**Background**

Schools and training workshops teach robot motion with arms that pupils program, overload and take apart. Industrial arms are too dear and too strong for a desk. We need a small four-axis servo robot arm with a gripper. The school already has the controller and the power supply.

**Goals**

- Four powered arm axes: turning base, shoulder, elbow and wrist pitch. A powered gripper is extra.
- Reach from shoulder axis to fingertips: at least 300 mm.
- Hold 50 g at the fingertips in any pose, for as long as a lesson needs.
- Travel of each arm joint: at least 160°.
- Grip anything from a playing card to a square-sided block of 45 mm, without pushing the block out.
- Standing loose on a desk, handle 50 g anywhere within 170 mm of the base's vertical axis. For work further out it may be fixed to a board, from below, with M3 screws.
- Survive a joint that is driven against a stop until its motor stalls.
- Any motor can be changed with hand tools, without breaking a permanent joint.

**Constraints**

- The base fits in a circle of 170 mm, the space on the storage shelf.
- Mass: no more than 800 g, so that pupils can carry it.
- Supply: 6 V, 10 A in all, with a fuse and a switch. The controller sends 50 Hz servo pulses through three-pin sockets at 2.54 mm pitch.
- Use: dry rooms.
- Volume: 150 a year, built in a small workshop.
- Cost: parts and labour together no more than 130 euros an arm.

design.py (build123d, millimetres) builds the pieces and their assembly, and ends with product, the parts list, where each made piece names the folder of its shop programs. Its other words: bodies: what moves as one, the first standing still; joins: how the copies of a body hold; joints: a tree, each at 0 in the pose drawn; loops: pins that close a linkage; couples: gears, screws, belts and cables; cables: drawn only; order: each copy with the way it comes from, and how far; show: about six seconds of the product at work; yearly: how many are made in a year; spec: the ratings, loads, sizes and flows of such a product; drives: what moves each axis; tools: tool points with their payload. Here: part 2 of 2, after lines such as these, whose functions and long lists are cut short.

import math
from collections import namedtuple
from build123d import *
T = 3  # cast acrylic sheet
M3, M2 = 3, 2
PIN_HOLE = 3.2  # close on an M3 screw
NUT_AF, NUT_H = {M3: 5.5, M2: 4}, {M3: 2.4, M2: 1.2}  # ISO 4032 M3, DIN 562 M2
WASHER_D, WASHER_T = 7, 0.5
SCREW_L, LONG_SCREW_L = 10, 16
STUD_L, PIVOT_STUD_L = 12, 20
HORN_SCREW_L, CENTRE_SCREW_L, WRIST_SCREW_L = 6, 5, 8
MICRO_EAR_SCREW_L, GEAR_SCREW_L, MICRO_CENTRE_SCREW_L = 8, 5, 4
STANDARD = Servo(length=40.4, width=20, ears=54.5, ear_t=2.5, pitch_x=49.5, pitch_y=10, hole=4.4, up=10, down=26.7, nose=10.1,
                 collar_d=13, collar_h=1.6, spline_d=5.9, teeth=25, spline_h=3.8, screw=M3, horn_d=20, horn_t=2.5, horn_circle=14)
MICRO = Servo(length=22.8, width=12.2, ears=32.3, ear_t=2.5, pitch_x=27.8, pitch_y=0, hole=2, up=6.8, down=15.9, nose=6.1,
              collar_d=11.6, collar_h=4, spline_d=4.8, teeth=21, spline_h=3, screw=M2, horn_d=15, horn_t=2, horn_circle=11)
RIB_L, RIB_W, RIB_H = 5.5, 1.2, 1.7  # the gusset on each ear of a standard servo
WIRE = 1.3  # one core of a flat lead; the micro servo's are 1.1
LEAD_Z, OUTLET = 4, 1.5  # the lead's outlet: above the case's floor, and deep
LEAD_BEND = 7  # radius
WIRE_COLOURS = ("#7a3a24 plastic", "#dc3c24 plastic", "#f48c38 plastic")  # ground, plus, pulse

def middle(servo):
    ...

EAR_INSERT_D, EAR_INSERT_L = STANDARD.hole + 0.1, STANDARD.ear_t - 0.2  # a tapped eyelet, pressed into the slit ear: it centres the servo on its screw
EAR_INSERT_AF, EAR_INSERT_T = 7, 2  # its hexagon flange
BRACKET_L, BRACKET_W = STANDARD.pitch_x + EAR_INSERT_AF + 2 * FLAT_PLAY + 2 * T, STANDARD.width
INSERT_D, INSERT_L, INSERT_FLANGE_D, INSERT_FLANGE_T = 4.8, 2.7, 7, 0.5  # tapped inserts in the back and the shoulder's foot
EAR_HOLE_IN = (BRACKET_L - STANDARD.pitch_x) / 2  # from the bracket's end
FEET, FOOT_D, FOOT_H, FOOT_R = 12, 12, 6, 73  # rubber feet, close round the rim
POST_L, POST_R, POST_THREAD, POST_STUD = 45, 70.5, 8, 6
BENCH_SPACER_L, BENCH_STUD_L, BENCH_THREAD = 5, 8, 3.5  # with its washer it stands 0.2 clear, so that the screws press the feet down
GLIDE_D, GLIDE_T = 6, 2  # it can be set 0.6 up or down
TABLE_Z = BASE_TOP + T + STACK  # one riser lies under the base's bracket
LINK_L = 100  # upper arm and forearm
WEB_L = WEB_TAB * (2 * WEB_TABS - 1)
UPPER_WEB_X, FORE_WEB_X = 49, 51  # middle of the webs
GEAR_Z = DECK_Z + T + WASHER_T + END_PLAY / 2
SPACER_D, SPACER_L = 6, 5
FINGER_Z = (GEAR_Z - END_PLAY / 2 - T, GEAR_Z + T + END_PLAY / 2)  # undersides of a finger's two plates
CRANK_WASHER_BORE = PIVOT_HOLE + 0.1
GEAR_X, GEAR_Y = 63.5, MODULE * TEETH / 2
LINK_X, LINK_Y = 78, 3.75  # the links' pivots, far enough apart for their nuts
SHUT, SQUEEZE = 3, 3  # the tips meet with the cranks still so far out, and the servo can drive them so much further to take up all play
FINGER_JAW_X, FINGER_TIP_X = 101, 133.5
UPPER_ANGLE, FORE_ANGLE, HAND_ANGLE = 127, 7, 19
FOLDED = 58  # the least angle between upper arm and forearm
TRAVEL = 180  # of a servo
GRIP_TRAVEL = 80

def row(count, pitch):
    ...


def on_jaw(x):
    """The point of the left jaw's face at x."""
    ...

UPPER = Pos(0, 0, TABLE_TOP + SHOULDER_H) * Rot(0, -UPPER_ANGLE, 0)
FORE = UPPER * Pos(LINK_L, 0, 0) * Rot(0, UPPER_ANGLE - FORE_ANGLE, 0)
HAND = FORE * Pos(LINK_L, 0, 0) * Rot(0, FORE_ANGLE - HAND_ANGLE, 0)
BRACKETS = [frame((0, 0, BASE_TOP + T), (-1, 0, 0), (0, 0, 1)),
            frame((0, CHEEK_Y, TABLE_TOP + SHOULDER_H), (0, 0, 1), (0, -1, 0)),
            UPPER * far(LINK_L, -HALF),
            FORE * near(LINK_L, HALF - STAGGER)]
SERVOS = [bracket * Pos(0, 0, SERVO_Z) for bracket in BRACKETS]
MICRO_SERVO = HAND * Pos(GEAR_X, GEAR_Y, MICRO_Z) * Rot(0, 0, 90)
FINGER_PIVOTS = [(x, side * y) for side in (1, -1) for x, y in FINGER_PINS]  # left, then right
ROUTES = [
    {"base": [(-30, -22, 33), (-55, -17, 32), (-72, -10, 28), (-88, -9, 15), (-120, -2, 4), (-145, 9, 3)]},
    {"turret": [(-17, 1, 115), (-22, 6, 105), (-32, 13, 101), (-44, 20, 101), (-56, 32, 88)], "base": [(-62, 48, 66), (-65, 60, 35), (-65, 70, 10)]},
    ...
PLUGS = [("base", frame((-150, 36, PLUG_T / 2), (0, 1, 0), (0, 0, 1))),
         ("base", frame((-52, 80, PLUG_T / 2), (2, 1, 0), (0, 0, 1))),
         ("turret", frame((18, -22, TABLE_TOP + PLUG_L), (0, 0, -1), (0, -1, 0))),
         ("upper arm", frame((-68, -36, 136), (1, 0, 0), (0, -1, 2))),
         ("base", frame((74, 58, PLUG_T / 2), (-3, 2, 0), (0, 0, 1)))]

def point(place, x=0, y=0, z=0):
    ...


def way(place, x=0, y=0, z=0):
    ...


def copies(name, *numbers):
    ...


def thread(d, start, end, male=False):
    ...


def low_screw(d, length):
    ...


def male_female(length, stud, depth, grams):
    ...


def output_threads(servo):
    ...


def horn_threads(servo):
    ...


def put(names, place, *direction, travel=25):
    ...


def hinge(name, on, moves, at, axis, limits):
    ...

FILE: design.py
def lead(k, side):
    """The three cores of lead k: out of the servo, out of its bracket on that side, and along its route to the plug."""
    servo, place = (STANDARD, SERVOS[k]) if side else (MICRO, MICRO_SERVO)
    own, (last, plug_place) = next(iter(ROUTES[k])), PLUGS[k]
    x, z = BRACKET_L / 2 + middle(servo) - EAR_HOLE_IN, LEAD_Z - servo.down
    inside = [((servo.nose - OUTLET, 0, z), (1, 0, 0))]
    if side:
        inside += [((x, 0, z + LEAD_BEND), (0, 0, 1)), ((x, side * LEAD_BEND, z + 2 * LEAD_BEND), (0, side, 0)), ((x, side * (BRACKET_W / 2 + 1), z + 2 * LEAD_BEND), (0, side, 0))]
    stops = [(own, Vector(point(place, *at))) for at, _ in inside] + [(body, Vector(at)) for body, run in ROUTES[k].items() for at in run] + [(last, plug_place.position)]
    chords = [(b - a).normalized() for (_, a), (_, b) in zip(stops, stops[1:])]
    headings = [Vector(way(place, *along)) for _, along in inside] + [(a + b).normalized() for a, b in zip(chords, chords[1:])][len(inside) - 1:] + [Vector(way(plug_place, 1))]
    widths = [Vector(way(place, 0, 1))]
    for a, b in zip(headings, headings[1:]):
        widths.append(widths[-1] - (a + b) * (widths[-1].dot(b) / (1 + a.dot(b))))
    twist = (widths[-1].get_signed_angle(Vector(way(plug_place, 0, 1)), headings[-1]) + 90) % 180 - 90
    shares = [max(n + 1 - len(inside), 0) / (len(stops) - len(inside)) for n in range(len(stops))]
    widths = [width.rotate(Axis((0, 0, 0), heading), twist * share) for width, heading, share in zip(widths, headings, shares)]
    return [{"d": WIRE, "finish": colour, "through": [[body, list(at + width * offset), list(heading)] for (body, at), width, heading in zip(stops, widths, headings)]}
            for colour, offset in zip(WIRE_COLOURS, row(3, WIRE))]


WORLD = Location()
RUBBER_FEET = copies("Rubber foot", *range(1, FEET + 1))
SERVO_OF = {k: [f"{kind} case-{n}", f"{kind} output-{n}"] for k, (kind, n) in enumerate((("Servo", 1), ("Lift servo", 1), ("Lift servo", 2), ("Servo", 2)), 1)}
ENDS_OF = {1: (1, 2), 2: (3,), 3: (4, 5), 4: (6, 7)}  # the bracket ends of each axis
EARS_OF = {k: range(4 * k - 3, 4 * k + 1) for k in ENDS_OF}
INSERTS_OF = {1: (1, 5), 2: (2,), 3: (3, 6), 4: (4, 7)}
FOOT_INSERTS = copies("Bracket insert", 8, 9)
STUDS_OF = {1: copies("Base stud", 1, 2), 2: ["Pivot stud-1"], 3: ["Pivot stud-2", "Bracket stud-1"], 4: ["Pivot stud-3", "Bracket stud-2"]}
NUTS_OF = {1: copies("Base nut", 1, 2), 2: ["Pivot nut-1"], 3: ["Pivot nut-2", "Bracket nut-1"], 4: ["Pivot nut-3", "Bracket nut-2"]}
ELBOW_SLIDE = UPPER_WEB_X + WEB_L / 2 - (LINK_L + middle(STANDARD) - BRACKET_L / 2) + 1  # takes the elbow's bracket clear of the upper arm's webs


def drive_parts(k):
    """What stands still of axis k."""
    return [f"Bracket back-{k}", *copies("Bracket end", *ENDS_OF[k]), *copies("Ear tab", 2 * k - 1, 2 * k), *copies("Bracket insert", *INSERTS_OF[k]),
            *STUDS_OF[k], *NUTS_OF[k], SERVO_OF[k][0], *[c for name in ("Ear insert", "Ear washer", "Ear screw") for c in copies(name, *EARS_OF[k])],
            *([f"Pivot bush-{k - 1}"] if k > 1 else [])]


def drive_group(k, *foot):
    """The bracket of axis k is cemented together. Its servo slides in from the side, and the ear screws draw it up against the tabs."""
    at = BRACKETS[k - 1]
    return {"group": f"drive {k}", "steps": [
        {"put": [f"Bracket back-{k}"]}, put(copies("Bracket insert", *INSERTS_OF[k]), at, 0, 0, 1),
        put(copies("Bracket end", *ENDS_OF[k]), at, 0, 0, 1, travel=40), *foot,
        put(f"Ear tab-{2 * k}", at, *((1, 0, 0) if foot else (0, 0, 1))), put(f"Ear tab-{2 * k - 1}", at, 0, 0, 1),
        {"group": f"servo {k}", "steps": [{"put": SERVO_OF[k]}, put(copies("Ear insert", *EARS_OF[k]), at, 0, 0, -1, travel=30)]},
        {"put": [f"@servo {k}"], "path": [way(at, 0, 0, -RIB_H - 0.1), way(at, 0, 25)]},
        put(copies("Ear washer", *EARS_OF[k]), at, 0, 0, 1), put(copies("Ear screw", *EARS_OF[k]), at, 0, 0, 1), put(f"Horn-{k}", at, 0, 0, 1)]}


def stud_steps(k):
    """The drive of axis k is fastened to its plate from outside."""
    return [put(name, BRACKETS[k - 1], 0, 0, -1) for name in STUDS_OF[k] + NUTS_OF[k]]


def box_steps(name, cross_plates, side):
    """A link is cemented on the bench, square in a jig, and cures before a drive goes in. Its pivot side lies toward side in y."""
    return [{"put": [f"{name} horn side-1"]}, put(cross_plates, WORLD, 0, side, 0), put(f"{name} pivot side-1", WORLD, 0, side, 0)]


PLATES = ["Base disc", "Base riser", "Turntable", "Shoulder foot", "Shoulder cheek", "Bracket back", "Bracket end", "Ear tab", "Upper arm horn side", "Upper arm pivot side",
          "Forearm horn side", "Forearm pivot side", "Web", "Wrist horn side", "Wrist pivot side", "Wrist bulkhead", "Gripper back", "Gripper floor", "Gripper post",
          "Servo shelf", "Gripper deck", "Gripper cover", "Drive gear", "Idle gear", "Finger link", "Finger"]
FASTENERS = {
    f"ISO7045 M3x{SCREW_L}": ["Turntable screw", "Ear screw"],
    f"ISO7045 M3x{LONG_SCREW_L}": ["Cover screw", "Finger screw"],
    f"ISO7045 M3x{HORN_SCREW_L}": ["Horn screw"],
    f"ISO7045 M3x{WRIST_SCREW_L}": ["Wrist centre screw"],
    f"ISO7045 M2x{MICRO_EAR_SCREW_L}": ["Micro ear screw"],
    f"ISO4017 M3x{LONG_SCREW_L}": ["Gripper bolt", "Crank bolt"],
    f"ISO4026 M3x{STUD_L}": ["Base stud", "Bracket stud"],
    f"ISO4026 M3x{PIVOT_STUD_L}": ["Pivot stud"],
    "ISO4032 M3": ["Turntable nut", "Bracket nut", "Base nut", "Gripper nut", "Cover nut"],
    "ISO10511 M3": ["Glide nut", "Pivot nut", "Crank nut", "Finger nut"]}
SERVO_NAME = "hobby servo standard 55 g, metal gears, potentiometer, 6 V 2 A, 1 N m"
LIFT_NAME = "hobby servo standard 60 g, digital, metal gears, potentiometer, 180 deg, 6 V 2.1 A, 2.25 N m"  # the 25 kg cm class (DS3225), in the same case
STALL = {"base": 1.0, "shoulder": 2.25, "elbow": 2.25, "wrist": 1.0}  # N m at 6 V
MICRO_NAME = "hobby servo micro 13 g, metal gears, potentiometer, 4.8 to 6 V, 0.8 A, 0.18 N m"
UP, SIDEWAYS = way(HAND, 0, 0, 1), [0, 1, 0]
GRIP_POINT = point(HAND, *on_jaw(FINGER_TIP_X - 10), FINGER_Z[1] + T / 2)
OPENS, OPENS_BACK = [-SQUEEZE, GRIP_TRAVEL], [-GRIP_TRAVEL, SQUEEZE]
INCLUDED = 180 - UPPER_ANGLE + FORE_ANGLE

product = {
    "name": "Four-axis servo robot arm with gripper",
    "yearly": 150,
    "pieces": {
        **{name: {"folder": name.lower().replace(" ", "_"), "material": "acrylic", "finish": "black plastic"} for name in PLATES},
        **{name: {"folder": name.lower().replace(" ", "_"), "material": "brass C360", "finish": "brass"} for name in ("Pivot bush", "Crank sleeve", "Finger sleeve")},
        "Ear insert": {"folder": "ear_insert", "material": "brass C360", "finish": "brass", "threads": [thread(M3, [0, 0, 0], [0, 0, EAR_INSERT_T + EAR_INSERT_L])]},
        "Bracket insert": {"folder": "bracket_insert", "material": "brass C360", "finish": "brass", "threads": [thread(M3, [0, 0, 0], [0, 0, INSERT_FLANGE_T + INSERT_L])]},
        "Low horn screw": low_screw(M3, HORN_SCREW_L),
        "Gear screw": low_screw(M2, GEAR_SCREW_L),
        "Micro ear nut": {"bought": "square nut DIN 562 M2", "material": "steel", "finish": "zinc steel", "threads": [thread(M2, [0, 0, 0], [0, 0, NUT_H[M2]])]},
        **{name: {"bought": size, "finish": "zinc steel"} for size, names in FASTENERS.items() for name in names},
        "Centre screw": {"bought": f"ISO7045 M3x{CENTRE_SCREW_L}", "finish": "blackened steel"},
        "Micro centre screw": {"bought": f"ISO7045 M2x{MICRO_CENTRE_SCREW_L}", "finish": "blackened steel"},
        "Ear washer": {"bought": "NYLON M3", "finish": "black plastic"},
        "Crank washer": {"bought": f"plastic washer {CRANK_WASHER_BORE} x {WASHER_D} x {WASHER_T}, nylon", "material": "PA6", "finish": "black plastic"},
        "Glide": {"bought": f"round spacer M3 x {GLIDE_T}, bore {PIN_HOLE}, outside {GLIDE_D}, PTFE", "material": "PTFE", "finish": "white plastic"},
        "Bench washer": {"bought": "large or penny washer ISO7093 M3, 9 x 0.8, zinc steel", "material": "mild steel", "finish": "zinc steel", "grams": 0.35},
        "Bench spacer": male_female(BENCH_SPACER_L, BENCH_STUD_L, BENCH_THREAD, grams=1.3),
        "Rubber foot": {"bought": f"FOOT {FOOT_D}x{FOOT_H}", "finish": "black rubber"},
        "Cover spacer": {"bought": f"aluminium round spacer M3 x {SPACER_L:g}, plain, outside 6", "material": "aluminium", "finish": "plain aluminium", "grams": 0.3},
        "Standoff": male_female(POST_L, POST_STUD, POST_THREAD, grams=9.9),
        "Servo case": {"bought": SERVO_NAME, "material": "pa6, glass-filled", "finish": "black plastic", "grams": 53.8},
        "Servo output": {"bought": SERVO_NAME, "material": "brass", "finish": "brass", "grams": 1.2, "threads": output_threads(STANDARD)},
        "Lift servo case": {"bought": LIFT_NAME, "material": "pa6, glass-filled", "finish": "black plastic", "grams": 58.8},
        "Lift servo output": {"bought": LIFT_NAME, "material": "brass", "finish": "brass", "grams": 1.2, "threads": output_threads(STANDARD)},
        "Horn": {"bought": "disc horn 20 mm for a 25-tooth spline, four M3 holes on 14 mm", "material": "aluminium", "finish": "black anodised aluminium", "grams": 2,
                 "threads": horn_threads(STANDARD)},
        "Micro servo case": {"bought": MICRO_NAME, "material": "pa6, glass-filled", "finish": "black plastic", "grams": 12.7},
        "Micro servo output": {"bought": MICRO_NAME, "material": "brass", "finish": "brass", "grams": 0.7, "threads": output_threads(MICRO)},
        "Micro horn": {"bought": "disc horn 15 mm for a 21-tooth spline, four M2 holes on 11 mm", "material": "aluminium", "finish": "black anodised aluminium", "grams": 1,
                       "threads": horn_threads(MICRO)},
        "Plug": {"bought": "servo lead plug, 3 contacts at 2.54 mm, 6 V 3 A", "material": "PA6", "finish": "black plastic", "grams": 0.4},
    },
    "bodies": {
        "base": ["Base disc-1", *drive_parts(1)],
        "turret": [SERVO_OF[1][1], "Horn-1", "Centre screw-1", "Turntable-1", "Shoulder foot-1", "Shoulder cheek-1", *FOOT_INSERTS,
                   *copies("Horn screw", 1, 2, 3, 4), *copies("Turntable screw", 1, 2, 3, 4), *copies("Turntable nut", 1, 2), *drive_parts(2), "Plug-3"],
        "upper arm": [SERVO_OF[2][1], "Horn-2", "Centre screw-2", *copies("Horn screw", 5, 6), "Upper arm horn side-1", "Upper arm pivot side-1",
                      *copies("Web", 1, 2), *drive_parts(3), "Plug-4"],
        "forearm": [SERVO_OF[3][1], "Horn-3", "Centre screw-3", *copies("Low horn screw", 1, 2), "Forearm horn side-1", "Forearm pivot side-1",
                    *copies("Web", 3, 4), *drive_parts(4)],
        "hand": [SERVO_OF[4][1], "Horn-4", "Wrist centre screw-1", *copies("Low horn screw", 3, 4), "Wrist horn side-1", "Wrist pivot side-1", "Wrist bulkhead-1",
                 "Gripper back-1", "Gripper floor-1", "Gripper post-1", "Servo shelf-1", "Gripper deck-1", "Gripper cover-1", "Micro servo case-1",
                 *[c for name in ("Gripper bolt", "Gripper nut", "Cover screw", "Cover spacer", "Cover nut", "Micro ear screw", "Micro ear nut") for c in copies(name, 1, 2)],
                 *[c for name in ("Crank bolt", "Crank nut", "Crank washer", "Crank sleeve") for c in copies(name, 1, 2, 3)]],
        "drive crank": ["Micro servo output-1", "Micro horn-1", "Micro centre screw-1", "Drive gear-1", *copies("Gear screw", 1, 2)],
        "idle crank": ["Idle gear-1"],
        "left link": ["Finger link-1"],
        "right link": ["Finger link-2"],
        "left finger": [c for name in ("Finger", "Finger sleeve", "Finger screw", "Finger nut") for c in copies(name, 1, 2)],
        "right finger": [c for name in ("Finger", "Finger sleeve", "Finger screw", "Finger nut") for c in copies(name, 3, 4)]},
    # Plates are annealed and cemented before any servo is fitted, the bracket inserts set in epoxy, and the feet self-adhesive.
    # With their studs out, the drives of wrist and elbow slide from their links, which bares their horn screws, and the upper arm slides off the shoulder;
    # the arm lifts off the turntable after its four screws. Screws that bear on acrylic are tightened to 0.15 N m.
    "joins": [[f"Ear insert-{n}", SERVO_OF[k][0], "press"] for k, ears in EARS_OF.items() for n in ears] + [[a, b, "glue"] for a, b in [
        *[(name, "Base disc-1") for name in RUBBER_FEET],
        *[(name, "Shoulder foot-1") for name in FOOT_INSERTS],
        *[(f"Bracket end-{n}", f"Bracket back-{k}") for k, ends in ENDS_OF.items() for n in ends],
        *[(f"Ear tab-{tab}", f"Bracket end-{n}") for n, tab in enumerate((1, 2, 3, 5, 6, 7, 8), 1)],
        *[(f"Bracket insert-{n}", f"Bracket back-{k}") for k, inserts in INSERTS_OF.items() for n in inserts],
        ("Ear tab-4", "Shoulder foot-1"), ("Bracket back-2", "Shoulder foot-1"),
        *[(f"Web-{n}", f"{link_name} {side} side-1") for link_name, webs in (("Upper arm", (1, 2)), ("Forearm", (3, 4))) for n in webs for side in ("horn", "pivot")],
        ("Wrist bulkhead-1", "Wrist horn side-1"), ("Wrist bulkhead-1", "Wrist pivot side-1"),
        *[(f"{a}-1", f"{b}-1") for a in ("Gripper floor", "Servo shelf", "Gripper deck") for b in ("Gripper back", "Gripper post")]]],
    "joints": [
        # The servo centres the turntable and holds it down (9 N at most); the glides take its tilt (14 N at most, with 0.1 N m of drag)
        hinge("base", "base", "turret", [0, 0, TABLE_Z], [0, 0, 1], [-TRAVEL / 2, TRAVEL / 2]),
        hinge("shoulder", "turret", "upper arm", point(UPPER), SIDEWAYS, [UPPER_ANGLE - TRAVEL, UPPER_ANGLE]),
        hinge("elbow", "upper arm", "forearm", point(FORE), SIDEWAYS, [INCLUDED - FOLDED - TRAVEL, INCLUDED - FOLDED]),
        hinge("wrist", "forearm", "hand", point(HAND), SIDEWAYS, [HAND_ANGLE - FORE_ANGLE - TRAVEL / 2, HAND_ANGLE - FORE_ANGLE + TRAVEL / 2]),
        hinge("grip", "hand", "drive crank", point(HAND, GEAR_X, GEAR_Y, GEAR_Z), UP, OPENS),
        hinge("idle gear", "hand", "idle crank", point(HAND, GEAR_X, -GEAR_Y, GEAR_Z), UP, OPENS_BACK),
        hinge("left link", "hand", "left link", point(HAND, LINK_X, LINK_Y, GEAR_Z), UP, OPENS),
        hinge("right link", "hand", "right link", point(HAND, LINK_X, -LINK_Y, GEAR_Z), UP, OPENS_BACK),
        hinge("left finger", "drive crank", "left finger", point(HAND, *FINGER_PIVOTS[0], GEAR_Z), UP, OPENS_BACK),
        hinge("right finger", "idle crank", "right finger", point(HAND, *FINGER_PIVOTS[2], GEAR_Z), UP, OPENS)],
    "loops": [{"between": ["left link", "left finger"], "at": point(HAND, *FINGER_PIVOTS[1], GEAR_Z), "axis": UP},
              {"between": ["right link", "right finger"], "at": point(HAND, *FINGER_PIVOTS[3], GEAR_Z), "axis": UP}],
    "couples": [{"follows": "idle gear", "drive": "grip", "ratio": -1, "between": ["Idle gear-1", "Drive gear-1"]}],
    "drives": [  # peak is the stall torque, rated a third of it; stretched level with 50 g, the shoulder holds 0.72 N m, the elbow 0.36 and the wrist 0.12
        *[{"joint": joint, "by": SERVO_OF[k], "rated": round(stall / 3, 2), "peak": stall, "speed": 300, "brake": False} for k, (joint, stall) in enumerate(STALL.items(), 1)],
        {"joint": "grip", "by": ["Micro servo case-1", "Micro servo output-1"], "rated": 0.06, "peak": 0.18, "speed": 500, "brake": False}],
    "tools": [{"on": "Finger-2", "at": GRIP_POINT, "payload_kg": 0.05}],
    # One rail: 6 V, 10 A, from the user's supply through its fuse and switch, which is the stop. The user's controller gives the 50 Hz pulses.
    # Each servo holds its own driver board and potentiometer, and has a flat lead of three cores (ground, plus, pulse; 0.33 mm2, the gripper's 0.14) to its plug:
    # base 2 A to Plug-1, shoulder 2.1 A to Plug-2, elbow 2.1 A to Plug-3, wrist 2 A to Plug-4, gripper 0.8 A to Plug-5. There are no brakes.
    # The rail's fuse doesn't guard a single lead: each is fed through a short extension lead at the controller, with a resettable fuse.
    # These fuses hold 0.9 A for Plug-1 to Plug-4 and 0.3 A for Plug-5, and trip at about twice that; the ratings are to be tested.
    # The leads are unplugged, and need the user's extension leads for the whole range. They and their plugs hang or lie free:
    # the bodies named along them only carry their drape
    "cables": [core for k, side in enumerate((1, 1, -1, 1, 0)) for core in lead(k, side)],
    "order": [
        {"put": ["Base disc-1"]}, put("Base riser-1", WORLD, 0, 0, 1),
        drive_group(1), put("@drive 1", WORLD, 0, 0, 1), *stud_steps(1), put("Centre screw-1", WORLD, 0, 0, 1),
        put(copies("Standoff", 1, 2, 3, 4), WORLD, 0, 0, 1), put(copies("Bench washer", 1, 2, 3, 4), WORLD, 0, 0, -1),
        put(copies("Bench spacer", 1, 2, 3, 4), WORLD, 0, 0, -1), put(RUBBER_FEET, WORLD, 0, 0, -1),
        *[put(copies(name, 1, 2, 3, 4), WORLD, 0, 0, 1) for name in ("Glide nut", "Glide")],
        put("Turntable-1", WORLD, 0, 0, 1), put(copies("Horn screw", 1, 2, 3, 4), WORLD, 0, 0, 1),  # now the glides are set
        drive_group(2, put("Shoulder foot-1", WORLD, 0, 0, -1), put(FOOT_INSERTS, WORLD, 0, 0, 1, travel=12)),
        put("Shoulder cheek-1", WORLD, 0, 0, 1), put("@drive 2", WORLD, 0, 0, 1), put(copies("Turntable nut", 1, 2), WORLD, 0, -1, 0),
        put(copies("Turntable screw", 1, 2, 3, 4), WORLD, 0, 0, -1, travel=70),
        {"group": "upper arm", "steps": [*box_steps("Upper arm", copies("Web", 1, 2), 1), put("Pivot bush-1", WORLD, 0, -1, 0)]},
        put("@upper arm", UPPER, 1, 0, 0, travel=50), put(["Centre screw-2", *copies("Horn screw", 5, 6)], WORLD, 0, -1, 0), *stud_steps(2),
        {"group": "jaws", "steps": [
            {"put": ["Gripper deck-1"]}, put(copies("Crank washer", 1, 2, 3), HAND, 0, 0, 1),
            {"group": "drive crank", "steps": [{"put": ["Micro horn-1"]}, put("Drive gear-1", HAND, 0, 0, 1), put(copies("Gear screw", 1, 2), HAND, 0, 0, 1)]},
            put("@drive crank", HAND, 0, 0, 1), put("Idle gear-1", HAND, 0, 0, 1), put(copies("Finger link", 1, 2), HAND, 0, 0, 1),
            put(copies("Crank sleeve", 1, 2, 3) + copies("Cover spacer", 1, 2), HAND, 0, 0, 1),
            put("Gripper cover-1", HAND, 0, 0, 1), put(copies("Crank bolt", 1, 2, 3), HAND, 0, 0, -1),
            put(copies("Crank nut", 1, 2, 3) + copies("Cover screw", 1, 2), HAND, 0, 0, 1), put(copies("Cover nut", 1, 2), HAND, 0, 0, -1),
            put("Finger-1", HAND, 0, 0, -1), put("Finger-3", HAND, 0, 0, -1), put(copies("Finger sleeve", 1, 2, 3, 4), HAND, 0, 0, 1),
            put("Finger-2", HAND, 0, 0, 1), put("Finger-4", HAND, 0, 0, 1),
            put(copies("Finger screw", 1, 2, 3, 4), HAND, 0, 0, 1), put(copies("Finger nut", 1, 2, 3, 4), HAND, 0, 0, -1)]},
        drive_group(4),
        {"group": "hand", "steps": [
            *box_steps("Wrist", "Wrist bulkhead-1", 1), put("Gripper back-1", HAND, 1, 0, 0),
            put(copies("Gripper bolt", 1, 2), HAND, 1, 0, 0), put(copies("Gripper nut", 1, 2), HAND, -1, 0, 0),
            {"group": "shelf", "steps": [{"put": ["Servo shelf-1"]}, put("Gripper post-1", HAND, 0, -1, 0)]},
            put("@shelf", HAND, 1, 0, 0), put("Gripper floor-1", HAND, 0, 0, -1), put("@jaws", HAND, 0, 0, 1),
            {"put": ["Micro servo case-1", "Micro servo output-1"], "path": [way(HAND, 0, 0, -3), way(HAND, 16), way(HAND, 0, 40)]},
            {"put": copies("Micro ear nut", 1, 2), "path": [way(HAND, 13), way(HAND, 0, 0, -10), way(HAND, 30)]},
            put(copies("Micro ear screw", 1, 2), HAND, 0, 0, -1, travel=35),
            put("Micro centre screw-1", HAND, 0, 0, 1),
            put("Pivot bush-3", WORLD, 0, -1, 0), put("@drive 4", FORE, -1, 0, 0, travel=50), put(copies("Low horn screw", 3, 4), WORLD, 0, -1, 0)]},
        drive_group(3),
        {"group": "forearm", "steps": [
            *box_steps("Forearm", copies("Web", 3, 4), -1), put("@hand", FORE, 1, 0, 0, travel=70), put("Wrist centre screw-1", WORLD, 0, -1, 0), *stud_steps(4),
            put("Pivot bush-2", WORLD, 0, 1, 0), put("@drive 3", FORE, -1, 0, 0, travel=50), put(["Centre screw-3", *copies("Low horn screw", 1, 2)], WORLD, 0, 1, 0)]},
        {"put": ["@forearm"], "path": [way(UPPER, ELBOW_SLIDE), way(UPPER, 0, 0, -50)]}, *stud_steps(3),
        put(copies("Plug", 1, 2, 4, 5), WORLD, 0, 0, 1, travel=5), put("Plug-3", WORLD, 1, 0, 0),
    ],
    "show": [
        {"move": {"base": -45, "grip": 70}, "seconds": 1},
        {"move": {"shoulder": 60, "elbow": -20, "wrist": 55}, "seconds": 1.2},
        {"move": {"grip": 20}, "seconds": 0.5},
        {"move": {"shoulder": 25, "elbow": -45, "wrist": 30}, "seconds": 0.8},
        {"move": {"base": 50}, "seconds": 1},
        {"move": {"shoulder": 60, "elbow": -20, "wrist": 55}, "seconds": 0.8},
        {"move": {"grip": 70}, "seconds": 0.4},
        {"move": {"base": 0, "shoulder": 0, "elbow": 0, "wrist": 0, "grip": 0}, "seconds": 1.3}],
    "spec": {"grams": 727, "volts": 6,
             "mates": [["Base disc-1", f"PCD {2 * POST_R:g}"], ["Bench spacer-1", "M3"]],
             "loads": [{"joint": joint, "newton_metres": stall} for joint, stall in STALL.items()] + [{"joint": "grip", "newton_metres": 0.18}]},  # stall
}
